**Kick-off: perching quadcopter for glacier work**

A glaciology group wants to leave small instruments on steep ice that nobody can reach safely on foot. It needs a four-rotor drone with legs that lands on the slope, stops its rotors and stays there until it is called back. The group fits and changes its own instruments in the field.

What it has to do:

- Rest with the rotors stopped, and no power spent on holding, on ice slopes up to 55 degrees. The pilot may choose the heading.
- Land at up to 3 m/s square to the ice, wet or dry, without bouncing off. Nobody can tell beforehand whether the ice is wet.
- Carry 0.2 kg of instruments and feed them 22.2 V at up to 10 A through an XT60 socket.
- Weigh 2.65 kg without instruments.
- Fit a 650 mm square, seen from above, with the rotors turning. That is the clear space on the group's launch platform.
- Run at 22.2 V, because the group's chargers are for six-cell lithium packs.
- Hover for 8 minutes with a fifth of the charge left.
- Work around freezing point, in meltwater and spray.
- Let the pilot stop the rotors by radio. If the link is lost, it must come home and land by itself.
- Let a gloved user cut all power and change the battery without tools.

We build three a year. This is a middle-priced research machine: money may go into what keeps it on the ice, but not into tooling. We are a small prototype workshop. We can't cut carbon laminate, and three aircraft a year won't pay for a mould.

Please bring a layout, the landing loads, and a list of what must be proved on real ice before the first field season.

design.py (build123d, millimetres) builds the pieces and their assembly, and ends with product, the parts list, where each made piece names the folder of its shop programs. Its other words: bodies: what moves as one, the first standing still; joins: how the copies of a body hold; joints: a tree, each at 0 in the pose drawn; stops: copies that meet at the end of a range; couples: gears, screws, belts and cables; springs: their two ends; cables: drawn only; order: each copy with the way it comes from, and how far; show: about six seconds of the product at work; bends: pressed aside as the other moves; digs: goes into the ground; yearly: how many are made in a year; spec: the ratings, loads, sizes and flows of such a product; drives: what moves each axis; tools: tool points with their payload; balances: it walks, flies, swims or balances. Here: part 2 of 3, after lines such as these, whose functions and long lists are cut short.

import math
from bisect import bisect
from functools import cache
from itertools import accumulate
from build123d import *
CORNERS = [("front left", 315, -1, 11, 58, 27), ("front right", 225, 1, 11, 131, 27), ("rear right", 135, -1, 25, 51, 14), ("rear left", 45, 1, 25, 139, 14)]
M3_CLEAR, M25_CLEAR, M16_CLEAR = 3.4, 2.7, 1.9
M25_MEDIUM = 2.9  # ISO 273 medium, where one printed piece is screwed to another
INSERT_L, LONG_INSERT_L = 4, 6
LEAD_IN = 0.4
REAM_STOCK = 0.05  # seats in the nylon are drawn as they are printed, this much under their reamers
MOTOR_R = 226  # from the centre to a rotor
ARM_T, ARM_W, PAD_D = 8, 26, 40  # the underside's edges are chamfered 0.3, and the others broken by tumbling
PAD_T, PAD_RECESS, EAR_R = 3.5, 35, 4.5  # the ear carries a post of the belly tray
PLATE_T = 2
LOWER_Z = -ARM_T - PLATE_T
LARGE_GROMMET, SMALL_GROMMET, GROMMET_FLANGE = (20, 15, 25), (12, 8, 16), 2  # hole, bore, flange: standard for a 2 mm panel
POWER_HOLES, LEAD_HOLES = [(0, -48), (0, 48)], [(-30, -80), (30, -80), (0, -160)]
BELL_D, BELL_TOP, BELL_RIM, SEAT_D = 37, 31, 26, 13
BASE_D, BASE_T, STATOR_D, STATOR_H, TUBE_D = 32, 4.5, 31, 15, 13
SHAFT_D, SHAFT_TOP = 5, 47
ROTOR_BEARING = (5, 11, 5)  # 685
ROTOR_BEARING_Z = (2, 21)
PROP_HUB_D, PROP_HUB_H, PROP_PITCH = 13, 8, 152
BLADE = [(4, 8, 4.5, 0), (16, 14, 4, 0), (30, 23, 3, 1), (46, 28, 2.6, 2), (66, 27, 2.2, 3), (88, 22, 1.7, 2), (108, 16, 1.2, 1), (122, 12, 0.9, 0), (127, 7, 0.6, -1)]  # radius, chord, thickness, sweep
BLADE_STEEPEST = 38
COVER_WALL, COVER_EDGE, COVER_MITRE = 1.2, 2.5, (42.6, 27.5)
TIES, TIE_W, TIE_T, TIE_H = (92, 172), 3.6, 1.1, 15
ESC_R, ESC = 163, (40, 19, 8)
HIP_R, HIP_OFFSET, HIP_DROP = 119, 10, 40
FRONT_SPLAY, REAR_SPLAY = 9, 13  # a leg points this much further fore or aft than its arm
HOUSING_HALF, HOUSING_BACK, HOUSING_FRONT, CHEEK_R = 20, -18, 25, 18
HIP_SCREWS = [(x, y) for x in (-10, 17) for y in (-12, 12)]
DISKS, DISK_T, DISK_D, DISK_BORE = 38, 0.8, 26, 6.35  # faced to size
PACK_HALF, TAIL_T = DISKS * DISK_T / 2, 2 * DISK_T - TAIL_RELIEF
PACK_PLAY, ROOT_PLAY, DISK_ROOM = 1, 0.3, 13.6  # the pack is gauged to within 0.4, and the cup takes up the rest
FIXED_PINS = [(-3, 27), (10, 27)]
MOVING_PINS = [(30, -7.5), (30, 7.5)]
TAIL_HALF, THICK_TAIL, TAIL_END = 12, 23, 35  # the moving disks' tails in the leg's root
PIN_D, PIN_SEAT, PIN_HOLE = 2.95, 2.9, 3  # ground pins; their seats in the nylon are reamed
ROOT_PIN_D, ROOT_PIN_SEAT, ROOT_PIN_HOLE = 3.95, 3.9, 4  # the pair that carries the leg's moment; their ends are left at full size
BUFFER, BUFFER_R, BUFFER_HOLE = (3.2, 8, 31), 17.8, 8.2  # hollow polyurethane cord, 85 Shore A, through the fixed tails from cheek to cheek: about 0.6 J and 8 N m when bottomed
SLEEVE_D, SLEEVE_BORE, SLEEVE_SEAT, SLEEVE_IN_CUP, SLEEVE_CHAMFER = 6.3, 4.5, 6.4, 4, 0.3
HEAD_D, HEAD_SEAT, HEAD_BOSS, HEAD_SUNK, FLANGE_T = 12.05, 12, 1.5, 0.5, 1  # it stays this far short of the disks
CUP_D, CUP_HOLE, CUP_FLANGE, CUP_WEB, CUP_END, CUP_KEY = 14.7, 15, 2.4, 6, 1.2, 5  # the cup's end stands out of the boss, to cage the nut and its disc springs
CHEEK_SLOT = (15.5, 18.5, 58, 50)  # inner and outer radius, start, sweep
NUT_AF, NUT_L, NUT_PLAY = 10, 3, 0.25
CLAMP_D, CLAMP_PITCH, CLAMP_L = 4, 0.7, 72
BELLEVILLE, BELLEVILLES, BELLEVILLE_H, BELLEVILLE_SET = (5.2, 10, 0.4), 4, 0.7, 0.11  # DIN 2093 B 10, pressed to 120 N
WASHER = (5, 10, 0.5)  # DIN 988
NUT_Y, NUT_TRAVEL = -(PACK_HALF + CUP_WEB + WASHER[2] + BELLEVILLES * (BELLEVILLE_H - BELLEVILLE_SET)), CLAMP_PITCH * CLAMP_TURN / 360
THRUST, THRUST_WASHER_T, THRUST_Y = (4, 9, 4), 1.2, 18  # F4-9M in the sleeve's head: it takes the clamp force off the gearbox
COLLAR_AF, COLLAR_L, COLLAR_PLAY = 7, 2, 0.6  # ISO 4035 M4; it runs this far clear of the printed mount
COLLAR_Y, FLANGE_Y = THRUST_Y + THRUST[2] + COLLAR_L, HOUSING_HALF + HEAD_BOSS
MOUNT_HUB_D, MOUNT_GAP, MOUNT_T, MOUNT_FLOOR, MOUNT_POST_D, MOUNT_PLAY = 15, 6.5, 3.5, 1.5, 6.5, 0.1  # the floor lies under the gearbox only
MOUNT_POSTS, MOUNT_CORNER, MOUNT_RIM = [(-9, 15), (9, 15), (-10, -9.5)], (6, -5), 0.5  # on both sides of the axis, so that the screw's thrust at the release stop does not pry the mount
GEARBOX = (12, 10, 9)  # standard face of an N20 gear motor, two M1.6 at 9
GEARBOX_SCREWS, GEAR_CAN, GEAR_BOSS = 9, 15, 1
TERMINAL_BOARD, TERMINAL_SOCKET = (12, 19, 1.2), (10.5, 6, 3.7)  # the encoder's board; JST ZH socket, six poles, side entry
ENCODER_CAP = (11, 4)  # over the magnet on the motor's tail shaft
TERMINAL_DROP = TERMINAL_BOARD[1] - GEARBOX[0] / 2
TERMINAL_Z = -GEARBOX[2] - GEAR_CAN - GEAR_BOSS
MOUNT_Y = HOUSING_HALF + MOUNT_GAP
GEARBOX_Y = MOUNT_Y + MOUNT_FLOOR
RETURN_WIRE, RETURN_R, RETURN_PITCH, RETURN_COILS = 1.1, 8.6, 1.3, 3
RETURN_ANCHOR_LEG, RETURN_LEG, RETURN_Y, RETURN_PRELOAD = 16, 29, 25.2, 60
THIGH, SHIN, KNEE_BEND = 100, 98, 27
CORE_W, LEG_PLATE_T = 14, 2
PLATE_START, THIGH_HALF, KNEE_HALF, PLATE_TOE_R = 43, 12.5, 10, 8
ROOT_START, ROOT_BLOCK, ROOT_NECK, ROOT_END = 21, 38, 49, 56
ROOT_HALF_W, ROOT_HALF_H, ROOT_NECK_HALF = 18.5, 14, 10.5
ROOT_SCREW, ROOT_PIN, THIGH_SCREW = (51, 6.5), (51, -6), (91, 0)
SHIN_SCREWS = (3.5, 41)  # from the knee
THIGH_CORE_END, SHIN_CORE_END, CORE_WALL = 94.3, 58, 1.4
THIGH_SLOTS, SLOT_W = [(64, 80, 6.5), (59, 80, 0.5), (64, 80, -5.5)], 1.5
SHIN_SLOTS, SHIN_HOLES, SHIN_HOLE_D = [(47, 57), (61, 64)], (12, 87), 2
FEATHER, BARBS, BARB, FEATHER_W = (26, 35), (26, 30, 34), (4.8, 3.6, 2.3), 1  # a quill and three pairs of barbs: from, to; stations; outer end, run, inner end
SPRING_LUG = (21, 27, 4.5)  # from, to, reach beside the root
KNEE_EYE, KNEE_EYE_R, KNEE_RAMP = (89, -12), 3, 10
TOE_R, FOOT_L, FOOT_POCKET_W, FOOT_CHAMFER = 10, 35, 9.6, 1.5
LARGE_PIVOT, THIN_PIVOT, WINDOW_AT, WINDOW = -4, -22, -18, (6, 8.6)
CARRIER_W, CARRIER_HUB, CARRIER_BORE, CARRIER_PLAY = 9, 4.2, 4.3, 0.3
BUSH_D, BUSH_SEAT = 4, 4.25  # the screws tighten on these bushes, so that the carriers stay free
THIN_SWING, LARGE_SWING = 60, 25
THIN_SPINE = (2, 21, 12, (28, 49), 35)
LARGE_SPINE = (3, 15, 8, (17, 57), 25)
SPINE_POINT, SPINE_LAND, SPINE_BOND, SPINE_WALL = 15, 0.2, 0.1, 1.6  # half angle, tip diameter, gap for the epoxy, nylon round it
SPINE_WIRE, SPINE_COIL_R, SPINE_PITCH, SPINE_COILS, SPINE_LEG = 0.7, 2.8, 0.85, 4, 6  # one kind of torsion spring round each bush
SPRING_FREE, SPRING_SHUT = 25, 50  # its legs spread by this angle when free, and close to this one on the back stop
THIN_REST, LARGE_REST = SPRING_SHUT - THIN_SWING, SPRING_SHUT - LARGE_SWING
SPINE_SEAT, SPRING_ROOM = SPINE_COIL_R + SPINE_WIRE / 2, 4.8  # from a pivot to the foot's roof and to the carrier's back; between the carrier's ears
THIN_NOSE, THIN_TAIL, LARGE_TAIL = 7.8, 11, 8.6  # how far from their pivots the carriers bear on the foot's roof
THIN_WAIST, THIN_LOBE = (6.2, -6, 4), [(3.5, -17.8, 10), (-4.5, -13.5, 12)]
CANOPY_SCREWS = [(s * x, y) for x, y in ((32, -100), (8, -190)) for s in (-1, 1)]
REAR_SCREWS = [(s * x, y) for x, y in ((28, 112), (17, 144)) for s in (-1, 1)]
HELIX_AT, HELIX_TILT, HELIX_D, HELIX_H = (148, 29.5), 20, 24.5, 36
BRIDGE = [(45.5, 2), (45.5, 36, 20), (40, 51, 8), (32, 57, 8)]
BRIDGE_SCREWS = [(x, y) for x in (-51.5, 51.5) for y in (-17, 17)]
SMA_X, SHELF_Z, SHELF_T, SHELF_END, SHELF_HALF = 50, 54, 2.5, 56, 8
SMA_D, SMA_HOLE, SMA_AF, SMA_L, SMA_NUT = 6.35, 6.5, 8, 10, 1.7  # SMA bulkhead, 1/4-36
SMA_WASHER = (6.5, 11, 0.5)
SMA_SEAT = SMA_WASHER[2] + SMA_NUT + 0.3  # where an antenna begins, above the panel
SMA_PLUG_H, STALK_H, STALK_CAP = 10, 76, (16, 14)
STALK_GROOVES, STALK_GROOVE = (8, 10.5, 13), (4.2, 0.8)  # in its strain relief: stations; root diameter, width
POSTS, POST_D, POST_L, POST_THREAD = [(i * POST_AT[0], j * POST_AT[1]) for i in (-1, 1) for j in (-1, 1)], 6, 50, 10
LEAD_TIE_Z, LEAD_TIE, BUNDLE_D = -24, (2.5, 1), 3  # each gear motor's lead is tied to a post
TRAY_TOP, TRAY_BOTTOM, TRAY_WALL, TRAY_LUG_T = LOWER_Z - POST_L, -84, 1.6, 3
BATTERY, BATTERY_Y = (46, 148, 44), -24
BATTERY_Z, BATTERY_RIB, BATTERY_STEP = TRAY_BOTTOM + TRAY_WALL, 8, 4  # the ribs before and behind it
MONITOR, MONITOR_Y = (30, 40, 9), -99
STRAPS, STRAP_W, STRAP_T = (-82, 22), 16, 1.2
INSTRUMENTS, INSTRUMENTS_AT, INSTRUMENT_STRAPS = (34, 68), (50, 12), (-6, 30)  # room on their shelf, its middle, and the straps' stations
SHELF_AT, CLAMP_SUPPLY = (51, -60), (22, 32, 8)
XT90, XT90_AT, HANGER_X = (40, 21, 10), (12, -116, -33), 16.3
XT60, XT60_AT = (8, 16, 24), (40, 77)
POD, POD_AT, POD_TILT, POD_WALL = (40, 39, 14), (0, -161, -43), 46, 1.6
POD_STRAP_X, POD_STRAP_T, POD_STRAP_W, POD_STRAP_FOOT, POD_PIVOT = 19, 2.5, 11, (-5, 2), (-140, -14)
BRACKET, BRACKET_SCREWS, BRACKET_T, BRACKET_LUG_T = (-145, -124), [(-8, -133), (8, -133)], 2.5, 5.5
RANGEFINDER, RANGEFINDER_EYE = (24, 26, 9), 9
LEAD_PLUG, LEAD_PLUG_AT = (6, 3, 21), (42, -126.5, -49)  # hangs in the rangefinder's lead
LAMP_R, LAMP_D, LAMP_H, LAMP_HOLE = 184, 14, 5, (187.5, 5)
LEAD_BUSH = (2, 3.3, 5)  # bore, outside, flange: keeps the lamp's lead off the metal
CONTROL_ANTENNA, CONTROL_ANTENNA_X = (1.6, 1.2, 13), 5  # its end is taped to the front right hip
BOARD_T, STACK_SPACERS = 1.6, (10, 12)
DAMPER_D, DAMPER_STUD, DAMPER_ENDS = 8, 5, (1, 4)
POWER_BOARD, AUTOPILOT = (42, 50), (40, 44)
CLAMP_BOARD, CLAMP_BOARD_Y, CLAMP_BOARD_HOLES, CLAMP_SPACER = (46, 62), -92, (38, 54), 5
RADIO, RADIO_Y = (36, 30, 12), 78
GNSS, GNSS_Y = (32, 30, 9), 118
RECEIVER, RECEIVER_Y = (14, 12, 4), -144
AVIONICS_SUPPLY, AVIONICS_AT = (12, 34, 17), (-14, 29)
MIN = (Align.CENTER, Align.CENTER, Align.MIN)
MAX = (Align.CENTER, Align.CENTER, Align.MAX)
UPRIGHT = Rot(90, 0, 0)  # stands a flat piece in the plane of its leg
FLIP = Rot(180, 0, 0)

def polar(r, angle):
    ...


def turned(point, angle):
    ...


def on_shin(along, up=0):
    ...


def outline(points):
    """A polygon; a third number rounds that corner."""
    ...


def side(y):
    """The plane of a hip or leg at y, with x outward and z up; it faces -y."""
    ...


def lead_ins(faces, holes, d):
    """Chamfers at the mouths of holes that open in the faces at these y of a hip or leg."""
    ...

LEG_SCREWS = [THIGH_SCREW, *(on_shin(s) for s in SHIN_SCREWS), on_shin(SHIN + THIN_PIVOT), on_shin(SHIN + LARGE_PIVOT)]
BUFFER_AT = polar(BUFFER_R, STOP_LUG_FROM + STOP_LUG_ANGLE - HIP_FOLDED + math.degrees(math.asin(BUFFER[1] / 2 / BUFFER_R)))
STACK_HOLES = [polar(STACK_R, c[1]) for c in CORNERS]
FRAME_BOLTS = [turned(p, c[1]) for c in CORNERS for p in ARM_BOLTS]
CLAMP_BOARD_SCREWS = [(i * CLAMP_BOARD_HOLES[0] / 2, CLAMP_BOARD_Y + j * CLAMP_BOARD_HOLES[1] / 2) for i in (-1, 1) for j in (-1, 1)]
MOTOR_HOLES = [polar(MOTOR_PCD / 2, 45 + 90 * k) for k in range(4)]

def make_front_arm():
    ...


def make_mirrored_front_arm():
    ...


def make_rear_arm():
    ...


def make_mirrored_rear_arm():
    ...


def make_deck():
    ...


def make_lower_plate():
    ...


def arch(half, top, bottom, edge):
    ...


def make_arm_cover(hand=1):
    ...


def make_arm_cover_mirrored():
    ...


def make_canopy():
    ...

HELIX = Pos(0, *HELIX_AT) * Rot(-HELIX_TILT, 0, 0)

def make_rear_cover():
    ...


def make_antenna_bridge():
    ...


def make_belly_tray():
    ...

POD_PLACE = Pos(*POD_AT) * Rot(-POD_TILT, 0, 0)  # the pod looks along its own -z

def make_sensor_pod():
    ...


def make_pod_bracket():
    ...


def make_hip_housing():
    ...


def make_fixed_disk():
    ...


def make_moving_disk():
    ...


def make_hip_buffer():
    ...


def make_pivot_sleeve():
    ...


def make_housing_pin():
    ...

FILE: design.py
def make_thrust_cup():
    """Presses the disks and cages the disc springs and the sliding nut. Backed off, the nut meets the cup's end and draws it off the pack."""
    cage, flats = NUT_L + NUT_TRAVEL - NUT_Y - PACK_HALF - CUP_WEB, NUT_AF + NUT_PLAY
    with BuildPart() as cup:
        with BuildSketch():
            Circle(DISK_D / 2)
            Rectangle(CUP_KEY, CHEEK_SLOT[1] - 1, align=(Align.CENTER, Align.MIN))
        extrude(amount=CUP_FLANGE)
        Cylinder(CUP_D / 2, CUP_WEB + cage + CUP_END, align=MIN)
        chamfer(cup.edges().group_by(Axis.Z)[-1], 0.6)
        Cylinder((SLEEVE_SEAT - REAM_STOCK) / 2, CUP_WEB, align=MIN, mode=Mode.SUBTRACT)  # deeper than the sleeve reaches, so that a thin pack is still clamped
        Cone(SLEEVE_SEAT / 2 + LEAD_IN, (SLEEVE_SEAT - REAM_STOCK) / 2, LEAD_IN, align=MIN, mode=Mode.SUBTRACT)
        Cylinder(CLAMP_D / 2 + 0.4, CUP_WEB + cage + CUP_END, align=MIN, mode=Mode.SUBTRACT)
        with BuildSketch(Plane.XY.offset(CUP_WEB)):  # filled from below, where it also drains
            RegularPolygon(flats / 2, 6, major_radius=False, rotation=30)
            Rectangle(flats, CUP_D, align=(Align.CENTER, Align.MAX))
        extrude(amount=cage, mode=Mode.SUBTRACT)
    return cup.part


def make_sliding_nut():
    with BuildPart() as nut:
        with BuildSketch():
            RegularPolygon(NUT_AF / 2, 6, major_radius=False)
            Circle(CLAMP_D / 2, mode=Mode.SUBTRACT)
        extrude(amount=NUT_L)
    return nut.part


def make_gear_motor_mount():
    w, h, l = GEARBOX
    gearbox_screws = [(s * GEARBOX_SCREWS / 2, 0) for s in (-1, 1)]
    with BuildPart() as mount:
        with BuildSketch(side(MOUNT_Y)):
            add(outline([*MOUNT_POSTS[:2], MOUNT_CORNER, MOUNT_POSTS[2]]))
            offset(amount=MOUNT_POST_D / 2 + MOUNT_RIM)
        extrude(amount=-MOUNT_T)
        with BuildSketch(side(MOUNT_Y)):
            with Locations(*MOUNT_POSTS):
                Circle(MOUNT_POST_D / 2)
        extrude(amount=MOUNT_GAP)
        with BuildSketch(side(MOUNT_Y)):  # arbor of the return spring; it ends at the sleeve's flange
            Circle(MOUNT_HUB_D / 2)
        extrude(amount=MOUNT_Y - FLANGE_Y - FLANGE_T - MOUNT_PLAY)
        with BuildSketch(side(GEARBOX_Y)):  # hood over the open gears
            RectangleRounded(w + 3.4, h + 3.4, 1.5)
        extrude(amount=-l - 1)
        with BuildSketch(side(GEARBOX_Y)):
            Rectangle(w + 0.5, h + 0.5)
        extrude(amount=-l - 1, mode=Mode.SUBTRACT)
        with BuildSketch(side(MOUNT_Y + MOUNT_T)):
            Circle(CLAMP_D / 2 + 0.3)
            with Locations(*gearbox_screws):
                Circle(M16_CLEAR / 2)
            with Locations(*MOUNT_POSTS):
                Circle(M25_MEDIUM / 2)
        extrude(amount=MOUNT_T + MOUNT_GAP, mode=Mode.SUBTRACT)
        with BuildSketch(side(MOUNT_Y)):  # room for the gearbox screws' heads
            SlotCenterToCenter(GEARBOX_SCREWS, 3.4)
        extrude(amount=MOUNT_GAP, mode=Mode.SUBTRACT)
        with BuildSketch(side(COLLAR_Y + COLLAR_PLAY)):  # seat on the sleeve's head; the collar bears on its floor at the release stop
            Circle(HEAD_D / 2 + MOUNT_PLAY)
        extrude(amount=MOUNT_GAP, mode=Mode.SUBTRACT)
    return mount.part


def return_spring_angles(hip_angle):
    """Where the coils begin, so that the first leg lies on the mount's rear post, and how far they run."""
    x, z = MOUNT_POSTS[0]
    start = math.degrees(math.atan2(z, x) + math.acos((RETURN_R + (MOUNT_POST_D + RETURN_WIRE) / 2) / math.hypot(x, z)))
    return start, 360 * RETURN_COILS + 270 - hip_angle - start


def torsion_path(radius, pitch, start, turn, legs):
    """A straight leg, coils that run anticlockwise from the angle start, and a second leg."""
    coils = Edge.make_helix(pitch, pitch * turn / 360, radius).rotate(Axis.Z, start)
    first = Edge.make_line(coils @ 0 - Vector(polar(legs[0], start + 90)), coils @ 0)
    return first, coils, Edge.make_line(coils @ 1, coils @ 1 + Vector(polar(legs[1], start + turn + 90)))


def make_torsion_spring(paths, wire):
    with BuildPart() as spring:
        for path in paths:
            with BuildSketch(Plane(path @ 0, z_dir=((path % 0).X, (path % 0).Y, 0))):
                Circle(wire / 2)
            sweep(path=path, is_frenet=True)
    return spring.part


def return_spring_path(hip_angle):
    return torsion_path(RETURN_R, RETURN_PITCH, *return_spring_angles(hip_angle), (RETURN_ANCHOR_LEG, RETURN_LEG))


def make_return_spring(hip_angle):
    return make_torsion_spring(return_spring_path(hip_angle), RETURN_WIRE)


def make_front_return_spring():
    return make_return_spring(CORNERS[0][3])


def make_rear_return_spring():
    return make_return_spring(CORNERS[2][3])


# ---------------------------------------------------------------- leg


def leg_outline():
    mitre, end = KNEE_HALF * math.tan(math.radians(KNEE_BEND / 2)), SHIN + LARGE_PIVOT
    with BuildSketch(mode=Mode.PRIVATE) as shape:
        add(outline([(PLATE_START, -THIGH_HALF, 2), (ROOT_END, -THIGH_HALF, 40), (THIGH - mitre, -KNEE_HALF, 12), on_shin(end, -PLATE_TOE_R),
                     on_shin(end, PLATE_TOE_R), (THIGH + mitre, KNEE_HALF, 28), (ROOT_END, THIGH_HALF, 40), (PLATE_START, THIGH_HALF, 2)]))
        with Locations(on_shin(end)):
            Circle(PLATE_TOE_R)
    return shape.sketch


def make_leg_plate():
    with BuildPart() as plate:
        with BuildSketch():
            add(leg_outline())
            with Locations(ROOT_SCREW, *LEG_SCREWS):
                Circle(M25_CLEAR / 2, mode=Mode.SUBTRACT)
            with Locations(ROOT_PIN):
                Circle(PIN_HOLE / 2, mode=Mode.SUBTRACT)
            for start, end, z in THIGH_SLOTS:
                with Locations(((start + end) / 2, z)):
                    SlotCenterToCenter(end - start, SLOT_W, mode=Mode.SUBTRACT)
            outer, run, inner = BARB
            barbs = [((s, way * outer), (s + run, way * inner), FEATHER_W) for s in BARBS for way in (-1, 1)]
            for start, end, width in (*(((a, 0), (b, 0), SLOT_W) for a, b in SHIN_SLOTS), ((FEATHER[0], 0), (FEATHER[1], 0), FEATHER_W), *barbs):
                SlotCenterPoint((Vector(on_shin(*start)) + Vector(on_shin(*end))) / 2, on_shin(*end), width, mode=Mode.SUBTRACT)
            with Locations(*map(on_shin, SHIN_HOLES)):
                Circle(SHIN_HOLE_D / 2, mode=Mode.SUBTRACT)
        extrude(amount=LEG_PLATE_T)
    return plate.part


def make_leg_root():
    lug_from, lug_to, lug_reach = SPRING_LUG
    half = [(ROOT_START, ROOT_HALF_W), (ROOT_BLOCK, ROOT_HALF_W), (ROOT_NECK - 2, ROOT_NECK_HALF), (ROOT_END, ROOT_NECK_HALF)]
    with BuildPart() as root:
        with BuildSketch():
            add(outline([*half, *((x, -y) for x, y in reversed(half))]))
        extrude(amount=ROOT_HALF_H, both=True)
        with Locations(((lug_from + lug_to) / 2, ROOT_HALF_W + lug_reach / 2, -RETURN_R - RETURN_WIRE / 2)):  # the return spring presses here
            Box(lug_to - lug_from, lug_reach, 4, align=MAX)
        with Locations(((ROOT_START + TAIL_END) / 2, 0, 0)):  # socket for the tails of the moving disks
            Box(TAIL_END - ROOT_START + 0.6, 2 * (PACK_HALF + ROOT_PLAY), 2 * TAIL_HALF + 0.5, mode=Mode.SUBTRACT)
        with Locations(*((ROOT_END, s * (CORE_W + LEG_PLATE_T + 0.2) / 2, 0) for s in (-1, 1))):  # slots for the side plates
            Box(2 * (ROOT_END - PLATE_START + 0.3), LEG_PLATE_T + 0.2, 2 * THIGH_HALF + 0.4, mode=Mode.SUBTRACT)
        with Locations((ROOT_END, 0, ROOT_HALF_H)):  # notch in the top
            Box(22, 10, 8, mode=Mode.SUBTRACT)
        with BuildSketch(Plane.XZ):
            with Locations(*MOVING_PINS):
                Circle((ROOT_PIN_SEAT - REAM_STOCK) / 2)
            with Locations(ROOT_PIN):
                Circle((PIN_SEAT - REAM_STOCK) / 2)
            with Locations(ROOT_SCREW):
                Circle(M25_CLEAR / 2)
        extrude(amount=ROOT_HALF_W, both=True, mode=Mode.SUBTRACT)
        add(lead_ins([ROOT_HALF_W], MOVING_PINS, ROOT_PIN_SEAT - REAM_STOCK) + lead_ins([ROOT_NECK_HALF], [ROOT_PIN], PIN_SEAT - REAM_STOCK), mode=Mode.SUBTRACT)
    return root.part


def leg_core(window, screws):
    """A web with a rim and a boss at each screw, cut from the leg's outline."""
    with BuildSketch(mode=Mode.PRIVATE) as rim:
        add(leg_outline())
        add(window, mode=Mode.INTERSECT)
    with BuildSketch(mode=Mode.PRIVATE) as pocket:
        add(rim.sketch)
        offset(amount=-CORE_WALL, kind=Kind.INTERSECTION)
        with Locations(*screws):
            Circle(3.6, mode=Mode.SUBTRACT)
    with BuildPart(mode=Mode.PRIVATE) as core:
        extrude(Plane.XZ * rim.sketch, amount=CORE_W / 2, both=True)
        for s in (-1, 1):
            extrude(side(s * CORE_W / 2) * pocket.sketch, amount=(CORE_W - CORE_WALL) / 2, dir=(0, -s, 0), mode=Mode.SUBTRACT)
        with BuildSketch(Plane.XZ):
            with Locations(*screws):
                Circle(M25_CLEAR / 2)
        extrude(amount=CORE_W, both=True, mode=Mode.SUBTRACT)
    return core.part


def make_thigh_core():
    with BuildPart() as core:
        add(leg_core(outline([(ROOT_END, -20), (THIGH_CORE_END, -20), (THIGH_CORE_END, 20), (ROOT_END, 20)]), [THIGH_SCREW]))
        x, z = KNEE_EYE
        with BuildSketch(Plane.XZ):  # small eye under the knee, on a ramp
            add(outline([(x - KNEE_RAMP, z + 1.2), (x - 1, z + 0.2 - KNEE_EYE_R), (x, z + 1.2)]))
            with Locations(KNEE_EYE):
                Circle(KNEE_EYE_R)
        extrude(amount=2, both=True)
        with Locations(Location((x, 0, z), (90, 0, 0))):
            Cylinder(1, 4, mode=Mode.SUBTRACT)
    return core.part


def make_shin_core():
    with BuildPart() as core:
        add(leg_core(outline([on_shin(0, -20), on_shin(SHIN_CORE_END, -20), on_shin(SHIN_CORE_END, 20), on_shin(0, 20)]), [on_shin(s) for s in SHIN_SCREWS]))
        x, z = on_shin(8, KNEE_HALF)
        with Locations(*(Location((x, y, z), (0, KNEE_BEND, 0)) for y in (-3.5, 3.5))):  # vents of the two pockets
            Cylinder(1.7, 6, mode=Mode.SUBTRACT)
        x, z = on_shin(12, KNEE_HALF)
        with Locations(Location((x, 0, z), (0, KNEE_BEND, 0))):  # and a pinhole below them
            Cylinder(0.5, 4, mode=Mode.SUBTRACT)
    return core.part


def large_face():
    """Where the large spine leaves its carrier, along the carrier's back."""
    _, length, depth, (radius, angle), slant = LARGE_SPINE
    return polar(radius, angle - slant)[0] - length + depth


def make_foot():
    hub, pivots = CARRIER_HUB + CARRIER_PLAY, [(LARGE_PIVOT, 0), (THIN_PIVOT, 0)]
    toe_stop = [tuple(Vector(turned(p, -LARGE_REST)) + Vector(LARGE_PIVOT, 0))[:2] for p in ((hub, 0), (hub, -SPINE_SEAT), (large_face() + CARRIER_PLAY, -SPINE_SEAT))]
    with BuildPart() as foot:
        with BuildSketch(Plane.XZ):
            Circle(TOE_R)
            add(outline([(0, -TOE_R), (0, TOE_R), (FOOT_CHAMFER - FOOT_L + 2, TOE_R), (-FOOT_L, TOE_R - FOOT_CHAMFER), (-FOOT_L, -TOE_R)]))
            with Locations(*pivots):
                Circle(BUSH_SEAT / 2, mode=Mode.SUBTRACT)
        extrude(amount=CORE_W / 2, both=True)
        add(lead_ins((-CORE_W / 2, CORE_W / 2), pivots, BUSH_SEAT), mode=Mode.SUBTRACT)
        with BuildSketch(Plane.XZ):  # the pocket is open below and behind, so that meltwater drains; its roof stops the carriers
            add(outline([(LARGE_PIVOT, SPINE_SEAT), *toe_stop, (toe_stop[-1][0], -2 * TOE_R), (-FOOT_L - 1, -2 * TOE_R), (-FOOT_L - 1, SPINE_SEAT)]))
            with Locations(*pivots):
                Circle(hub)
        extrude(amount=FOOT_POCKET_W / 2, both=True, mode=Mode.SUBTRACT)
        with BuildSketch(Plane.XZ):  # window, slanted toward the thin spine's spring
            add(outline([(x + s * WINDOW[0] / 2, z) for x, z, s in ((WINDOW_AT, TOE_R, 1), (WINDOW_AT, TOE_R, -1), (THIN_PIVOT, 0, -1), (THIN_PIVOT, 0, 1))]))
        extrude(amount=WINDOW[1] / 2, both=True, mode=Mode.SUBTRACT)
    return foot.part


def spine_tip(spine):
    radius, angle = spine[3]
    return polar(radius, -angle)


def spine_place(spine):
    """From the carrier's pivot to the spine's butt, with z toward the point."""
    (x, z), (dx, dz) = spine_tip(spine), polar(spine[1], -spine[4])
    return Pos(x - dx, 0, z - dz) * Rot(0, 90 + spine[4], 0)


def at_spine(spine, along, across):
    place = (spine_place(spine) * Pos(across, 0, along)).position
    return place.X, place.Z


def carrier(points, spine, swing, tail):
    """A block that holds the spine, with two ears on its back; the spring lies between them. At the end of the swing its tail lies flat on the foot's roof."""
    back, corner = swing - SPRING_SHUT, SPINE_SEAT / math.tan(math.radians(SPRING_SHUT / 2))
    with BuildPart(mode=Mode.PRIVATE) as part:
        with BuildSketch(Plane.XZ):
            add(outline([*points, *(turned((-x, SPINE_SEAT), swing) for x in (tail, corner)), turned((0, -SPINE_SEAT), back)]))
            Circle(CARRIER_HUB)
            Rectangle(2 * CARRIER_HUB, SPINE_SEAT + 1, rotation=back, align=(Align.CENTER, Align.MAX))
            Circle(CARRIER_BORE / 2, mode=Mode.SUBTRACT)
        extrude(amount=CARRIER_W / 2, both=True)
        add(lead_ins((-CARRIER_W / 2, CARRIER_W / 2), [(0, 0)], CARRIER_BORE), mode=Mode.SUBTRACT)
        with Locations(Rot(0, -back, 0) * Pos(0, 0, -SPINE_SEAT)):
            Box(2 * CARRIER_HUB, SPRING_ROOM, 3 * CARRIER_HUB, align=MIN, mode=Mode.SUBTRACT)
        with Locations(spine_place(spine)):
            Cylinder(spine[0] / 2 + SPINE_BOND, spine[1], align=MIN, mode=Mode.SUBTRACT)
    return part.part


def make_thin_carrier():
    """Its nose lies on the foot's roof when it holds."""
    mouth = [(*at_spine(THIN_SPINE, THIN_SPINE[2], s * (THIN_SPINE[0] / 2 + SPINE_WALL)), 1.2) for s in (-1, 1)]
    return carrier([(0, SPINE_SEAT), (THIN_NOSE, SPINE_SEAT), THIN_WAIST, *mouth, *THIN_LOBE], THIN_SPINE, THIN_SWING, THIN_TAIL)


def make_large_carrier():
    """Its tail lies on the foot's roof when it holds."""
    belly = LARGE_SPINE[0] / 2 + SPINE_WALL
    block = [turned((large_face(), -SPINE_SEAT), -LARGE_REST), (*at_spine(LARGE_SPINE, LARGE_SPINE[2], belly), 0.8), (*at_spine(LARGE_SPINE, 0, belly), 3)]
    return carrier(block, LARGE_SPINE, LARGE_SWING, LARGE_TAIL)


def spine_profile(spine):
    d, length = spine[:2]
    point = (d - SPINE_LAND) / 2 / math.tan(math.radians(SPINE_POINT))
    return [(0, 0), (d / 2, 0), (d / 2, length - point), (SPINE_LAND / 2, length), (0, length)]

def make_spine(spine):
    with BuildPart() as part:
        revolve(Plane.XZ * outline(spine_profile(spine)), Axis.Z)
    return part.part


def make_thin_spine():
    return make_spine(THIN_SPINE)


def make_large_spine():
    return make_spine(LARGE_SPINE)


def spine_spring_turn(give):
    """The legs lie on the foot's roof and on the carrier's back; they are parallel where give is 0."""
    return 360 * SPINE_COILS + 180 + give


def spine_spring_path(give):
    return torsion_path(SPINE_COIL_R, SPINE_PITCH, 90, spine_spring_turn(give), (SPINE_LEG, SPINE_LEG))


def make_spine_spring():
    return make_torsion_spring(spine_spring_path(LARGE_REST), SPINE_WIRE)


def make_thin_spring():
    return make_torsion_spring(spine_spring_path(THIN_REST), SPINE_WIRE)


def make_clamp_board():
    with BuildPart() as board:
        with BuildSketch():
            RectangleRounded(*CLAMP_BOARD, 3)
            with GridLocations(*CLAMP_BOARD_HOLES, 2, 2):
                Circle(1.6, mode=Mode.SUBTRACT)
        extrude(amount=BOARD_T)
    return board.part


# ---------------------------------------------------------------- bought parts


def make_ring(bore, outside, length):
    with BuildPart() as ring:
        with BuildSketch():
            Circle(outside / 2)
            Circle(bore / 2, mode=Mode.SUBTRACT)
        extrude(amount=length)
    return ring.part


def make_cap_screw(d, length):
    """ISO 4762."""
    head, key = {1.6: (3, 1.5), 2.5: (4.5, 2), 3: (5.5, 2.5)}[d]
    with BuildPart() as screw:
        Cylinder(head / 2, d, align=MIN)
        chamfer(screw.edges().group_by(Axis.Z)[-1], d / 12)
        Cylinder(d / 2, length, align=MAX)
        with BuildSketch(Plane.XY.offset(d)):
            RegularPolygon(key / 2, 6, major_radius=False)
        extrude(amount=-0.55 * d, mode=Mode.SUBTRACT)
    return screw.part


def make_button_screw(length):
    """ISO 7380, M3."""
    with BuildPart() as screw:
        with BuildSketch(Plane.XZ):
            with BuildLine():
                Polyline((1.2, 1.65), (0, 1.65), (0, -length), (1.5, -length), (1.5, 0), (2.85, 0), (2.85, 0.25))
                RadiusArc((2.85, 0.25), (1.2, 1.65), -3.5)
            make_face()
        revolve(axis=Axis.Z)
        with BuildSketch(Plane.XY.offset(1.65)):
            RegularPolygon(1, 6, major_radius=False)
        extrude(amount=-1, mode=Mode.SUBTRACT)
    return screw.part


def make_nut(d, flats, height, collar=0.0):
    """ISO 4032; with a collar, ISO 10511."""
    with BuildPart() as nut:
        with BuildSketch():
            RegularPolygon(flats / 2, 6, major_radius=False)
        extrude(amount=height)
        if collar:
            with Locations((0, 0, height)):
                Cone(0.47 * flats, 0.4 * flats, collar, align=MIN)
        Cylinder(d / 2, height + collar, align=MIN, mode=Mode.SUBTRACT)
    return nut.part


def make_post():
    with BuildPart() as post:
        Cylinder(POST_D / 2, POST_L, align=MIN)
        with Locations((0, 0, POST_THREAD / 2), (0, 0, POST_L - POST_THREAD / 2)):
            Cylinder(1.5, POST_THREAD, mode=Mode.SUBTRACT)
    return post.part


def make_grommet(hole, bore, flange):
    with BuildPart() as grommet:
        with Locations((0, 0, -GROMMET_FLANGE / 2), (0, 0, PLATE_T + GROMMET_FLANGE / 2)):
            Cylinder(flange / 2, GROMMET_FLANGE)
        fillet(grommet.edges(), 0.4 * GROMMET_FLANGE)
        Cylinder(hole / 2, PLATE_T, align=MIN)
        Cylinder(bore / 2, flange, mode=Mode.SUBTRACT)
    return grommet.part


def make_lead_bush():
    bore, outside, flange = LEAD_BUSH
    with BuildPart() as bush:
        Cylinder(outside / 2, ARM_T - 0.5, align=MAX)
        Cylinder(flange / 2, 0.8, align=MIN)
        Cylinder(bore / 2, 2 * ARM_T, mode=Mode.SUBTRACT)
    return bush.part


def make_control_antenna():
    with BuildPart() as antenna:
        Box(*CONTROL_ANTENNA, align=MAX)
    return antenna.part


def make_lead_tie():
    """Round a post and the lead that lies toward +x of it."""
    width, thick = LEAD_TIE
    with BuildSketch() as held:
        Circle(POST_D / 2)
        add(outline([(1, -2.8), (POST_D / 2 + BUNDLE_D, -BUNDLE_D / 2, 1), (POST_D / 2 + BUNDLE_D, BUNDLE_D / 2, 1), (1, 2.8)]))
    with BuildPart() as tie:
        with BuildSketch():
            add(held.sketch)
            offset(amount=thick)
            add(held.sketch, mode=Mode.SUBTRACT)
        extrude(amount=width / 2, both=True)
        with Locations((-POST_D / 2 - 2, 0, 0)):
            Box(3.6, 5, 4.7)
    return tie.part


def make_insert(d, length):
    with BuildPart() as insert:
        Cylinder(d / 2 + 0.5, length, align=MAX)
        Cylinder(d / 2, length, align=MAX, mode=Mode.SUBTRACT)
    return insert.part


def make_disc_spring():
    bore, outside, thick = BELLEVILLE
    with BuildPart() as disc:
        revolve(Plane.XZ * outline([(outside / 2, 0), (outside / 2, thick), (bore / 2, BELLEVILLE_H), (bore / 2, BELLEVILLE_H - thick)]), Axis.Z)
    return disc.part


def make_thrust_race():
    bore, outside, height = THRUST
    with BuildPart() as race:
        Cylinder(outside / 2 - 0.1, THRUST_WASHER_T, align=MIN)
        Cylinder(bore / 2, height, align=MIN, mode=Mode.SUBTRACT)
        add(make_ring(bore + 1, outside - 1, height - THRUST_WASHER_T))
    return race.part


def make_damper_stud():
    with BuildPart() as stud:
        Cylinder(DAMPER_D / 2, DAMPER_ENDS[0], align=MIN)
        Cylinder(1.5, DAMPER_STUD, align=MAX)
    return stud.part


def make_damper():
    with BuildPart() as gel:
        Cylinder(DAMPER_D / 2, STACK_SPACERS[1] - sum(DAMPER_ENDS), align=MIN)
    return gel.part


def make_propeller_nut():
    with BuildPart() as nut:
        Cylinder(5.8, 1.2, align=MIN)
        with Locations((0, 0, 1.2)):
            Cone(5.8, 4, 1, align=MIN)
        add(make_nut(SHAFT_D, 8, 4.8, 1.7))
        Cylinder(SHAFT_D / 2, 7, align=MIN, mode=Mode.SUBTRACT)
    return nut.part


def make_motor_base():
    bore, outside, width = ROTOR_BEARING
    with BuildPart() as base:
        with BuildSketch():
            Circle(BASE_D / 2)
            with PolarLocations(BASE_D / 2, 4):
                Circle(4.5, mode=Mode.SUBTRACT)
            with Locations(*MOTOR_HOLES):
                Circle(1.5, mode=Mode.SUBTRACT)
        extrude(amount=BASE_T)
        Cylinder(TUBE_D / 2, ROTOR_BEARING_Z[1] + width, align=MIN)
        Cylinder(outside / 2 - 0.7, BELL_TOP, align=MIN, mode=Mode.SUBTRACT)
        with Locations((0, 0, ROTOR_BEARING_Z[0] + width)):
            Cylinder(outside / 2, 2 * width, align=MAX, mode=Mode.SUBTRACT)
        with Locations((0, 0, ROTOR_BEARING_Z[1])):
            Cylinder(outside / 2, width, align=MIN, mode=Mode.SUBTRACT)
    return base.part


def make_motor_stator():
    """Twelve wound teeth."""
    with BuildPart() as stator:
        with Locations((0, 0, (BASE_T + BELL_RIM + 1) / 2)):
            Cylinder(STATOR_D / 2, STATOR_H)
            Cylinder(STATOR_D / 2 - 1.5, STATOR_H + 4)
            Cylinder(TUBE_D / 2, BELL_TOP, mode=Mode.SUBTRACT)
            with PolarLocations(13, 12):
                Box(9, 1.2, BELL_TOP, mode=Mode.SUBTRACT)
    return stator.part


def make_motor_bell():
    """Steel ring with fourteen magnets, spoked top and shaft."""
    r, skirt = BELL_D / 2, BASE_T + 1.5
    with BuildPart() as bell:
        revolve(Plane.XZ * outline([(0, 0.5), (SHAFT_D / 2 - 0.02, 0.5), (SHAFT_D / 2 - 0.02, 27.5), (SEAT_D / 2 + 1, 27.5), (r - 1.3, BELL_RIM - 0.5), (r - 1.3, skirt), (r, skirt),
                                    (r, BELL_RIM + 0.5), (r - 1.5, BELL_RIM + 2), (SEAT_D / 2, BELL_TOP - 0.6), (SEAT_D / 2, BELL_TOP), (SHAFT_D / 2, BELL_TOP),
                                    (SHAFT_D / 2, SHAFT_TOP - 0.5), (SHAFT_D / 2 - 0.5, SHAFT_TOP), (0, SHAFT_TOP)]), Axis.Z)
        with BuildSketch(Plane.XY.offset(BELL_RIM - 1)):
            with PolarLocations(0, 12):
                add(outline([(8.5, -1.2), (16.6, -3.3), (16.6, 3.3), (8.5, 1.2)]))
        extrude(amount=6, mode=Mode.SUBTRACT)
        with Locations((0, 0, (BASE_T + BELL_RIM + 1) / 2)):
            with PolarLocations(STATOR_D / 2 + 1.1, 14):
                Box(1.7, 5.4, STATOR_H)
        with Locations((0, 0, ROTOR_BEARING_Z[0] - 0.1)):  # retaining collar
            Cylinder(3.6, 1.2, align=MAX)
    return bell.part


def make_propeller(hand=1):
    """Two twisted blades; hand 1 turns anticlockwise seen from above."""
    sections = []
    for r, chord, thick, sweep_back in BLADE:
        angle = min(math.degrees(math.atan(PROP_PITCH / (2 * math.pi * r))), BLADE_STEEPEST if r > PROP_HUB_D else 20)
        plane = Plane.YZ.offset(r) * Pos(sweep_back, PROP_HUB_H / 2 + min(r / 40, 1)) * Rot(0, 0, angle)
        nose, tail = (0.45 * chord, 0), (-0.55 * chord, 0)
        back = Edge.make_spline([Vector(p) for p in (nose, (0.36 * chord, 0.45 * thick), (0.1 * chord, 0.7 * thick), (-0.25 * chord, 0.5 * thick), tail)], parameters=[0, 1, 3, 6, 9])
        face = Edge.make_spline([Vector(p) for p in (tail, (0, -0.25 * thick), (0.34 * chord, -0.26 * thick), nose)], parameters=[0, 5, 8, 9])
        sections.append(plane * Wire([back, face]))
    with BuildPart() as propeller:
        Cylinder(PROP_HUB_D / 2, PROP_HUB_H, align=MIN)
        with PolarLocations(0, 2):
            add(Solid.make_loft(sections))
        Cylinder(SHAFT_D / 2 + 0.03, 3 * PROP_HUB_H, mode=Mode.SUBTRACT)
        if hand < 0:
            mirror(about=Plane.XZ, mode=Mode.REPLACE)
    return propeller.part


def make_gear_motor():
    """N20: the gearbox's front on z = 0, the motor behind it."""
    w, h, l = GEARBOX
    with BuildPart() as motor:
        Box(w, h, 1.5, align=MAX)
        with Locations((0, 0, 1 - l)):
            Box(w, h, 1, align=MAX)
        with Locations((w / 2 - 1.1, 1.1 - h / 2, -0.5), (1.1 - w / 2, h / 2 - 1.1, -0.5)):
            Cylinder(1, l - 1, align=MAX)
        with Locations((-1.8, -1.8, 0.8 - l)):
            Cylinder(2.9, 3.2, align=MIN)
        Cylinder(CLAMP_D / 2 + 0.03, 4, mode=Mode.SUBTRACT)
        with Locations((-GEARBOX_SCREWS / 2, 0, 0), (GEARBOX_SCREWS / 2, 0, 0)):
            Cylinder(0.8, 4, mode=Mode.SUBTRACT)
        with BuildSketch(Plane.XY.offset(-l)):
            Circle(w / 2)
            Rectangle(w + 1, h, mode=Mode.INTERSECT)
        extrude(amount=-GEAR_CAN)
        with Locations((0, 0, -l - GEAR_CAN)):
            Cylinder(2.5, GEAR_BOSS, align=MAX)
            with Locations((-4, 0, 0), (4, 0, 0)):
                Box(0.4, 1.8, GEAR_BOSS, align=MAX)
    return motor.part


def make_terminal_board():
    """Soldered to the gear motor's tags; it carries the encoder's two Hall sensors."""
    with BuildPart() as board:
        with BuildSketch(Plane.XY.offset(TERMINAL_Z)):
            with Locations((0, GEARBOX[0] / 2 - TERMINAL_BOARD[1] / 2)):
                RectangleRounded(*TERMINAL_BOARD[:2], 2)
        extrude(amount=-TERMINAL_BOARD[2])
    return board.part


def make_encoder_cap():
    d, h = ENCODER_CAP
    with BuildPart() as cap:
        with Locations((0, 0, TERMINAL_Z - TERMINAL_BOARD[2])):
            Cylinder(d / 2, h, align=MAX)
        fillet(cap.edges().group_by(Axis.Z)[0], 1)
    return cap.part


def make_terminal_socket():
    """JST ZH, six poles, keyed. It lies under the motor and opens downward, out of the battery's way."""
    w, h, l = TERMINAL_SOCKET
    with BuildPart() as socket:
        with Locations((0, h / 2 - TERMINAL_DROP, TERMINAL_Z)):
            Box(w, h, l, align=MIN)
            with Locations((0, -h / 2, l)):
                Box(w / 3, h, 1, mode=Mode.SUBTRACT)
    return socket.part


def make_clamp_screw():
    """The gear motor's last gear and its threaded shaft, which is sold 100 long and cut to length."""
    with BuildPart() as shaft:
        with Locations((0, 0, -4.5)):
            Cylinder(CLAMP_D / 2, CLAMP_L + 4.5, align=MIN)
            chamfer(shaft.edges().group_by(Axis.Z)[-1], 0.5)
            Cylinder(3.3, 2.9, align=MIN)
    return shaft.part


def make_module(size, edge=1.0):
    """A board in its case or shrink sleeve."""
    with BuildPart() as module:
        Box(*size, align=MIN)
        fillet(module.edges().filter_by(Axis.Z), edge)
        chamfer(module.edges().group_by(Axis.Z)[-1], min(edge, size[2] / 4) * 0.6)
    return module.part


def make_stack_board(size, parts):
    """A bought board for the 30.5 mm stack, with the bodies of its larger parts."""
    with BuildPart() as board:
        with BuildSketch():
            RectangleRounded(*size, 3)
            with Locations(*STACK_HOLES):
                Circle(1.6, mode=Mode.SUBTRACT)
        extrude(amount=BOARD_T)
        for x, y, *body in parts:
            with Locations((x, y, BOARD_T)):
                Box(*body, align=MIN)
    return board.part


def make_power_board():
    return make_stack_board(POWER_BOARD, [(0, -12, 7, 6, 1.5), (-6, 2, 7, 7, 4), (6, 2, 7, 7, 4), (0, 14, 10, 4, 3)])


def make_autopilot():
    return make_stack_board(AUTOPILOT, [(0, 0, 14, 14, 1.5), (0, -19, 18, 4.5, 4), (0, 19, 18, 4.5, 4), (-17, 0, 4.5, 18, 4), (17, 0, 4.5, 18, 4)])


def make_avionics_supply():
    """In white shrink sleeve, along y."""
    w, l, h = AVIONICS_SUPPLY
    with BuildPart() as supply:
        Box(w, l, h)
        fillet(supply.edges(), 3.5)
    return supply.part


def make_capacitor():
    with BuildPart() as can:
        Cylinder(5, 8, align=MIN)
        fillet(can.edges().group_by(Axis.Z)[-1], 0.8)
    return can.part


def make_battery():
    with BuildPart() as battery:
        Box(*BATTERY, align=MIN)
        fillet(battery.edges().filter_by(Axis.Y), 3)
    return battery.part


def make_strap(w, h, edge):
    """Round a load of this width and height and the tray's floor under it."""
    with BuildPart() as strap:
        with BuildSketch(Plane.XZ):
            for grow, mode in ((STRAP_T, Mode.ADD), (0, Mode.SUBTRACT)):
                add(arch(w / 2 + grow, h + grow, -TRAY_WALL - grow, edge + grow), mode=mode)
        extrude(amount=STRAP_W / 2, both=True)
    return strap.part


def make_battery_strap():
    return make_strap(BATTERY[0], BATTERY[2], 3)


def make_instrument_strap():
    """Closed flat on the empty shelf."""
    return make_strap(INSTRUMENTS[0], 0, 0.3)


def make_cable_tie():
    with BuildPart() as tie:
        with BuildSketch(Plane.YZ):
            add(outline([(s * (ARM_W / 2 + TIE_T), z, r) for s, z, r in ((-1, -ARM_T - TIE_T, 1), (1, -ARM_T - TIE_T, 1), (1, TIE_H + TIE_T, COVER_EDGE + TIE_T), (-1, TIE_H + TIE_T, COVER_EDGE + TIE_T))]))
            add(arch(ARM_W / 2, TIE_H, -ARM_T, COVER_EDGE), mode=Mode.SUBTRACT)
        extrude(amount=TIE_W / 2, both=True)
        with Locations((0, 2 - ARM_W / 2, -ARM_T - 0.1)):
            Box(6, 6.5, 4.6, align=MAX)
    return tie.part


def make_plug_pair(length, width, height):
    """A mated XT plug and socket, along x."""
    with BuildPart() as plug:
        with BuildSketch(Plane.YZ):
            RectangleRounded(width, height, 2)
        extrude(amount=length / 2, both=True)
        with Locations((length / 2, 0, -height / 2)):
            Box(length / 3, 2 * width, height / 2, mode=Mode.SUBTRACT)  # the grip's step
    return plug.part


def make_sma_socket():
    """Its flange bears on z = 0 from below."""
    with BuildPart() as socket:
        with BuildSketch():
            RegularPolygon(SMA_AF / 2, 6, major_radius=False)
        extrude(amount=-2)
        Cylinder(SMA_D / 2, SMA_L, align=MIN)
        Cylinder(1.8, 7, align=MAX)
    return socket.part


def make_antenna_plug():
    with BuildPart() as plug:
        with BuildSketch(Plane.XY.offset(1.5)):
            RegularPolygon(SMA_AF / 2, 6, major_radius=False)
        extrude(amount=SMA_PLUG_H - 2.5)
        Cylinder(SMA_AF / 2 - 0.2, SMA_PLUG_H, align=MIN)
        Cylinder(SMA_D / 2, SMA_L - SHELF_T - SMA_SEAT, align=MIN, mode=Mode.SUBTRACT)
    return plug.part


def make_antenna_stalk():
    d, h = STALK_CAP
    top = STALK_H - SMA_SEAT - SMA_PLUG_H
    with BuildPart() as stalk:
        revolve(Plane.XZ * outline([(0, 0), (3.1, 0), (3.1, 7), (2.6, 9), (2.6, 15), (1.9, 17), (1.9, top - h - 2), (3, top - h - 1.5), (3, top - h), (d / 2, top - h, 1.5), (d / 2, top, 1.5), (0, top)]), Axis.Z)
        with BuildSketch(*(Plane.XY.offset(z) for z in STALK_GROOVES)):
            Circle(d / 2)
            Circle(STALK_GROOVE[0] / 2, mode=Mode.SUBTRACT)
        extrude(amount=STALK_GROOVE[1], mode=Mode.SUBTRACT)
    return stalk.part


def make_helix_antenna():
    with BuildPart() as antenna:
        Cylinder(HELIX_D / 2, HELIX_H, align=MIN)
        fillet(antenna.edges().group_by(Axis.Z)[-1], 1.2)
        Cylinder(SMA_D / 2, SMA_L - SHELF_T - SMA_SEAT, align=MIN, mode=Mode.SUBTRACT)
    return antenna.part


def make_rangefinder():
    with BuildPart() as sensor:
        add(make_module(RANGEFINDER))
        with Locations((-4.5, RANGEFINDER_EYE - 4, 0), (4.5, RANGEFINDER_EYE - 4, 0)):
            Cylinder(3, 1.2, align=MAX)
    return sensor.part


def make_lamp():
    with BuildPart() as lamp:
        Cylinder(LAMP_D / 2, LAMP_H, align=MAX)
        fillet(lamp.edges().group_by(Axis.Z)[0], LAMP_H - 1)
    return lamp.part


# ---------------------------------------------------------------- where everything sits

K = range(4)
ARM = [Rot(0, 0, c[1]) for c in CORNERS]
HAND = [c[2] for c in CORNERS]
ROTOR = [ARM[k] * Pos(MOTOR_R, 0, 0) for k in K]
SPIN = [ROTOR[k] * Rot(0, 0, CORNERS[k][4] - CORNERS[k][1]) for k in K]
HIP = [ARM[k] * Pos(HIP_R, HAND[k] * HIP_OFFSET, -ARM_T - HIP_DROP) * Rot(0, 0, HAND[k] * (FRONT_SPLAY if k < 2 else REAR_SPLAY)) for k in K]
LEG = [HIP[k] * Rot(0, CORNERS[k][3], 0) for k in K]
FOOT = [LEG[k] * Pos(THIGH, 0, 0) * Rot(0, KNEE_BEND, 0) * Pos(SHIN, 0, 0) for k in K]
THIN = [FOOT[k] * Pos(THIN_PIVOT, 0, 0) for k in K]
LARGE = [FOOT[k] * Pos(LARGE_PIVOT, 0, 0) for k in K]
GEAR = [HIP[k] * Pos(0, GEARBOX_Y, 0) * UPRIGHT for k in K]

FRONT_TIP, REAR_TIP = ((LARGE[k] * spine_place(LARGE_SPINE) * Pos(0, 0, LARGE_SPINE[1])).position for k in (0, 3))
PITCH = Rot(math.degrees(math.atan2(FRONT_TIP.Z - REAR_TIP.Z, REAR_TIP.Y - FRONT_TIP.Y)), 0, 0)
POSE = Pos(0, 0, -(PITCH * Pos(FRONT_TIP)).position.Z) * PITCH

POWER_Z = PLATE_T + STACK_SPACERS[0]
AUTOPILOT_Z = POWER_Z + BOARD_T + STACK_SPACERS[1]
CLAMP_Z = PLATE_T + CLAMP_SPACER
SMA = [Pos(s * SMA_X, 0, SHELF_Z) for s in (-1, 1)]
WHITE = Pos(BRIDGE[0][0] + AVIONICS_SUPPLY[0] / 2, *AVIONICS_AT)
POD_SIDES = [Pos(s * POD_STRAP_X, *POD_PIVOT) * Rot(0, s * 90, 0) for s in (-1, 1)]
ANTENNA_TOP = HIP[1] * Pos(CONTROL_ANTENNA_X, HOUSING_HALF + CONTROL_ANTENNA[1] / 2, HIP_DROP + ARM_T - 1)
LEG_HALF = CORE_W / 2 + LEG_PLATE_T


def across(frame, point, y):
    """On a hip or leg: at a point of its plane, moved to y, with z toward -y."""
    return frame * Pos(point[0], y, point[1]) * UPRIGHT


def disc_place(n):
    low = PACK_HALF + CUP_WEB + WASHER[2] + n * (BELLEVILLE_H - BELLEVILLE_SET) - BELLEVILLE_SET / 2
    return Pos(0, -low, 0) * UPRIGHT * (Pos(0, 0, BELLEVILLE_H) * FLIP if n % 2 else Pos())


def spring_place(pivot, give):
    """Midway between the carrier's ears, with its legs pointing up the shin."""
    return across(pivot * Rot(0, 0, 180), (0, 0), SPINE_PITCH * spine_spring_turn(give) / 720)


THIN_SPRING = [spring_place(THIN[k], THIN_REST) for k in K]
LARGE_SPRING = [spring_place(LARGE[k], LARGE_REST) for k in K]


def copies(piece, places):
    return [POSE * place * piece for place in places]


def level(points, z, turn=Pos()):
    return [Pos(x, y, z) * turn for x, y in points]


if __name__ == "__main__":
    lock_nut, leg_nut, short_screw = make_nut(3, 5.5, 2.4, 1.6), make_nut(2.5, 5, 2, 0.75), make_button_screw(8)
    assembly = Compound(children=[
        POSE * make_deck(),  # Deck-1
        *copies(make_grommet(*LARGE_GROMMET), level(POWER_HOLES, 0)),  # Large grommet
        *copies(make_grommet(*SMALL_GROMMET), level(LEAD_HOLES, 0)),  # Small grommet
        POSE * Pos(0, MONITOR_Y, 0) * FLIP * make_module(MONITOR, 2),  # Battery monitor-1
        POSE * Pos(0, 0, LOWER_Z) * make_lower_plate(),  # Lower plate-1
        POSE * ARM[0] * make_mirrored_front_arm(),  # Mirrored front arm-1
        POSE * ARM[1] * make_front_arm(),  # Front arm-1
        POSE * ARM[2] * make_mirrored_rear_arm(),  # Mirrored rear arm-1
        POSE * ARM[3] * make_rear_arm(),  # Rear arm-1
        *copies(make_button_screw(18), level(FRAME_BOLTS, PLATE_T)),  # Arm bolt
        *copies(lock_nut, level(FRAME_BOLTS, LOWER_Z, FLIP)),  # Arm nut
        *copies(make_button_screw(18), level(STACK_HOLES, LOWER_Z, FLIP)),  # Stack screw
        *copies(make_nut(3, 5.5, STACK_SPACERS[0]), level(STACK_HOLES, PLATE_T)),  # Threaded spacer
        POSE * Pos(0, 0, POWER_Z) * make_power_board(),  # Power board-1
        *copies(make_damper_stud(), level(STACK_HOLES, POWER_Z + BOARD_T)),  # Damper stud
        *copies(make_damper(), level(STACK_HOLES, POWER_Z + BOARD_T + DAMPER_ENDS[0])),  # Damper
        *copies(make_ring(3, DAMPER_D, DAMPER_ENDS[1]), level(STACK_HOLES, AUTOPILOT_Z - DAMPER_ENDS[1])),  # Damper socket
        POSE * Pos(0, 0, AUTOPILOT_Z) * make_autopilot(),  # Autopilot-1
        *copies(make_button_screw(5), level(STACK_HOLES, AUTOPILOT_Z + BOARD_T)),  # Autopilot screw
        POSE * Pos(0, CLAMP_BOARD_Y, CLAMP_Z) * make_clamp_board(),  # Clamp board-1
        *copies(make_ring(3.2, 6, CLAMP_SPACER), level(CLAMP_BOARD_SCREWS, PLATE_T)),  # Board spacer
        *copies(make_button_screw(14), level(CLAMP_BOARD_SCREWS, CLAMP_Z + BOARD_T)),  # Board screw
        *copies(lock_nut, level(CLAMP_BOARD_SCREWS, 0, FLIP)),  # Board nut
        POSE * Pos(0, RADIO_Y, PLATE_T) * make_module(RADIO, 2),  # Data radio-1
        POSE * Pos(0, GNSS_Y, PLATE_T) * make_module(GNSS, 2),  # Satellite receiver-1
        POSE * Pos(0, RECEIVER_Y, PLATE_T) * make_module(RECEIVER),  # Control receiver-1
        POSE * make_canopy(),  # Canopy-1
        POSE * make_rear_cover(),  # Rear cover-1
        *copies(make_insert(3, INSERT_L), level(CANOPY_SCREWS + REAR_SCREWS + BRIDGE_SCREWS, PLATE_T, FLIP) + POD_SIDES),  # Cover insert
        *copies(make_button_screw(6), level(CANOPY_SCREWS + REAR_SCREWS + BRIDGE_SCREWS, 0, FLIP) + [p * Pos(0, 0, POD_STRAP_T) for p in POD_SIDES]),  # Cover screw
        POSE * make_antenna_bridge(),  # Antenna bridge-1
        *copies(make_button_screw(10), level(BRACKET_SCREWS, PLATE_T)),  # Deck screw
        *copies(lock_nut, level(BRACKET_SCREWS, -BRACKET_T, FLIP)),  # Deck nut
        *copies(make_sma_socket(), [p * Pos(0, 0, -SHELF_T) for p in (*SMA, HELIX)]),  # SMA socket
        *copies(make_ring(*SMA_WASHER), [*SMA, HELIX]),  # SMA washer
        *copies(make_nut(SMA_D, SMA_AF, SMA_NUT), [p * Pos(0, 0, SMA_WASHER[2]) for p in (*SMA, HELIX)]),  # SMA nut
        *copies(make_antenna_plug(), [p * Pos(0, 0, SMA_SEAT) for p in SMA]),  # Antenna plug
        *copies(make_antenna_stalk(), [p * Pos(0, 0, SMA_SEAT + SMA_PLUG_H) for p in SMA]),  # Antenna stalk
        POSE * HELIX * Pos(0, 0, SMA_SEAT) * make_helix_antenna(),  # Helix antenna-1
        POSE * WHITE * make_avionics_supply(),  # Avionics supply-1
        POSE * WHITE * Pos(0, -AVIONICS_SUPPLY[1] / 2, 0) * UPRIGHT * make_capacitor(),  # Supply capacitor-1
        *copies(make_post(), level(POSTS, TRAY_TOP)),  # Tray post
        *copies(make_lead_tie(), [Pos(x, y, LEAD_TIE_Z) * Rot(0, 0, 180 * (x > 0)) for x, y in POSTS]),  # Lead tie
        *copies(make_button_screw(20), level(POSTS, PLATE_T)),  # Ear screw
        *copies(short_screw, level(POSTS, TRAY_TOP - TRAY_LUG_T, FLIP)),  # Post screw
        POSE * make_belly_tray(),  # Belly tray-1
        POSE * Pos(0, BATTERY_Y, BATTERY_Z) * make_battery(),  # Battery-1
        *copies(make_battery_strap(), [Pos(0, y, BATTERY_Z) for y in STRAPS]),  # Battery strap
        *copies(make_instrument_strap(), [Pos(INSTRUMENTS_AT[0], y, BATTERY_Z) for y in INSTRUMENT_STRAPS]),  # Instrument strap
        POSE * Pos(*SHELF_AT, BATTERY_Z) * make_module(CLAMP_SUPPLY),  # Clamp supply-1
        POSE * Pos(*XT90_AT) * make_plug_pair(*XT90),  # Battery plug-1
        POSE * Pos(*XT60_AT, -ARM_T - XT60[2] / 2) * Rot(0, 90, 0) * make_plug_pair(*XT60[::-1]),  # Payload plug-1
        POSE * make_pod_bracket(),  # Pod bracket-1
        POSE * POD_PLACE * make_sensor_pod(),  # Sensor pod-1
        POSE * POD_PLACE * Pos(0, 4, POD_WALL - POD[2] / 2) * make_rangefinder(),  # Rangefinder-1
        POSE * Pos(LEAD_PLUG_AT) * make_module(LEAD_PLUG),  # Lead plug-1
        *copies(make_lamp(), [ARM[k] * Pos(LAMP_R, 0, -ARM_T) for k in (0, 1)]),  # Position lamp
        *copies(make_lead_bush(), [ARM[k] * Pos(LAMP_HOLE[0], HAND[k] * LAMP_HOLE[1], 0) for k in (0, 1)]),  # Lead bush
        POSE * ANTENNA_TOP * make_control_antenna(),  # Control antenna-1
        *copies(make_module(ESC, 2), [ARM[k] * Pos(ESC_R, 0, 0) for k in K]),  # Speed controller
        *copies(make_arm_cover(), ARM[1::2]),  # Arm cover
        *copies(make_arm_cover_mirrored(), ARM[0::2]),  # Mirrored arm cover
        *copies(make_cable_tie(), [ARM[k] * Pos(r, 0, 0) * Rot(0, 0, 0 if k > 1 else 180) for k in K for r in TIES]),  # Cable tie
        *copies(make_motor_base(), ROTOR),  # Motor base
        *copies(make_motor_stator(), ROTOR),  # Motor stator
        *copies(make_ring(*ROTOR_BEARING), [ROTOR[k] * Pos(0, 0, z) for k in K for z in ROTOR_BEARING_Z]),  # Motor bearing
        *copies(make_motor_bell(), SPIN),  # Motor bell
        *copies(short_screw, [ROTOR[k] * p for k in K for p in level(MOTOR_HOLES, -PAD_T, FLIP)]),  # Motor screw
        *copies(make_propeller(-1), [p * Pos(0, 0, BELL_TOP) for p in SPIN[0::2]]),  # Clockwise propeller
        *copies(make_propeller(), [p * Pos(0, 0, BELL_TOP) for p in SPIN[1::2]]),  # Anticlockwise propeller
        *copies(make_propeller_nut(), [p * Pos(0, 0, BELL_TOP + PROP_HUB_H) for p in SPIN[:2]]),  # Front propeller nut
        *copies(make_propeller_nut(), [p * Pos(0, 0, BELL_TOP + PROP_HUB_H) for p in SPIN[2:]]),  # Rear propeller nut
        *copies(make_hip_housing(), HIP),  # Hip housing
        *copies(make_insert(3, LONG_INSERT_L), [HIP[k] * p for k in K for p in level(HIP_SCREWS, HIP_DROP)]),  # Hip insert
        *copies(make_button_screw(14), [HIP[k] * p for k in K for p in level(HIP_SCREWS, HIP_DROP + ARM_T)]),  # Hip screw
        *copies(make_moving_disk(), [across(LEG[k], (0, 0), PACK_HALF - n * DISK_T) for k in K for n in range(0, DISKS, 2)]),  # Moving disk
        *copies(make_fixed_disk(), [across(HIP[k], (0, 0), PACK_HALF - n * DISK_T) for k in K for n in range(1, DISKS, 2)]),  # Fixed disk
        *copies(make_hip_buffer(), [across(HIP[k], BUFFER_AT, (BUFFER[2] - PACK_PLAY) / 2) for k in K]),  # Hip buffer
        *copies(make_housing_pin(), [across(HIP[k], p, -HOUSING_HALF) * FLIP for k in K for p in FIXED_PINS]),  # Housing pin
        *copies(make_pivot_sleeve(), [across(HIP[k], (0, 0), COLLAR_Y) for k in K]),  # Pivot sleeve

        *copies(make_thrust_cup(), [across(HIP[k], (0, 0), -PACK_HALF) for k in K]),  # Thrust cup
        *copies(make_ring(*WASHER), [across(HIP[k], (0, 0), -PACK_HALF - CUP_WEB) for k in K]),  # Spring washer
        *copies(make_disc_spring(), [HIP[k] * disc_place(n) for k in K for n in range(BELLEVILLES)]),  # Disc spring
        *copies(make_sliding_nut(), [across(HIP[k], (0, 0), NUT_Y) * Rot(0, 0, 30) for k in K]),  # Sliding nut
        *copies(make_ring(THRUST[0] + 0.2, THRUST[1], THRUST_WASHER_T), [across(HIP[k], (0, 0), THRUST_Y) * FLIP for k in K]),  # Thrust bearing seat
        *copies(make_thrust_race(), [across(HIP[k], (0, 0), THRUST_Y + THRUST[2]) for k in K]),  # Thrust bearing race
        *copies(make_nut(CLAMP_D, COLLAR_AF, COLLAR_L), [across(HIP[k], (0, 0), THRUST_Y + THRUST[2]) * FLIP for k in K]),  # Collar nut
        *copies(make_gear_motor_mount(), HIP),  # Gear motor mount
        *copies(make_insert(2.5, INSERT_L), [across(HIP[k], p, HOUSING_HALF) * FLIP for k in K for p in MOUNT_POSTS]),  # Mount insert
        *copies(make_cap_screw(2.5, 14), [across(HIP[k], p, MOUNT_Y + MOUNT_T) * FLIP for k in K for p in MOUNT_POSTS]),  # Mount screw
        *copies(make_gear_motor(), GEAR),  # Gear motor
        *copies(make_clamp_screw(), GEAR),  # Clamp screw
        *copies(make_terminal_board(), GEAR),  # Terminal board
        *copies(make_terminal_socket(), GEAR),  # Terminal socket
        *copies(make_encoder_cap(), GEAR),  # Encoder cap
        *copies(make_cap_screw(1.6, 3), [GEAR[k] * Pos(s * GEARBOX_SCREWS / 2, 0, MOUNT_FLOOR) for k in K for s in (-1, 1)]),  # Gearbox screw
        *copies(make_front_return_spring(), [across(HIP[k], (0, 0), RETURN_Y) for k in (0, 1)]),  # Front return spring
        *copies(make_rear_return_spring(), [across(HIP[k], (0, 0), RETURN_Y) for k in (2, 3)]),  # Rear return spring
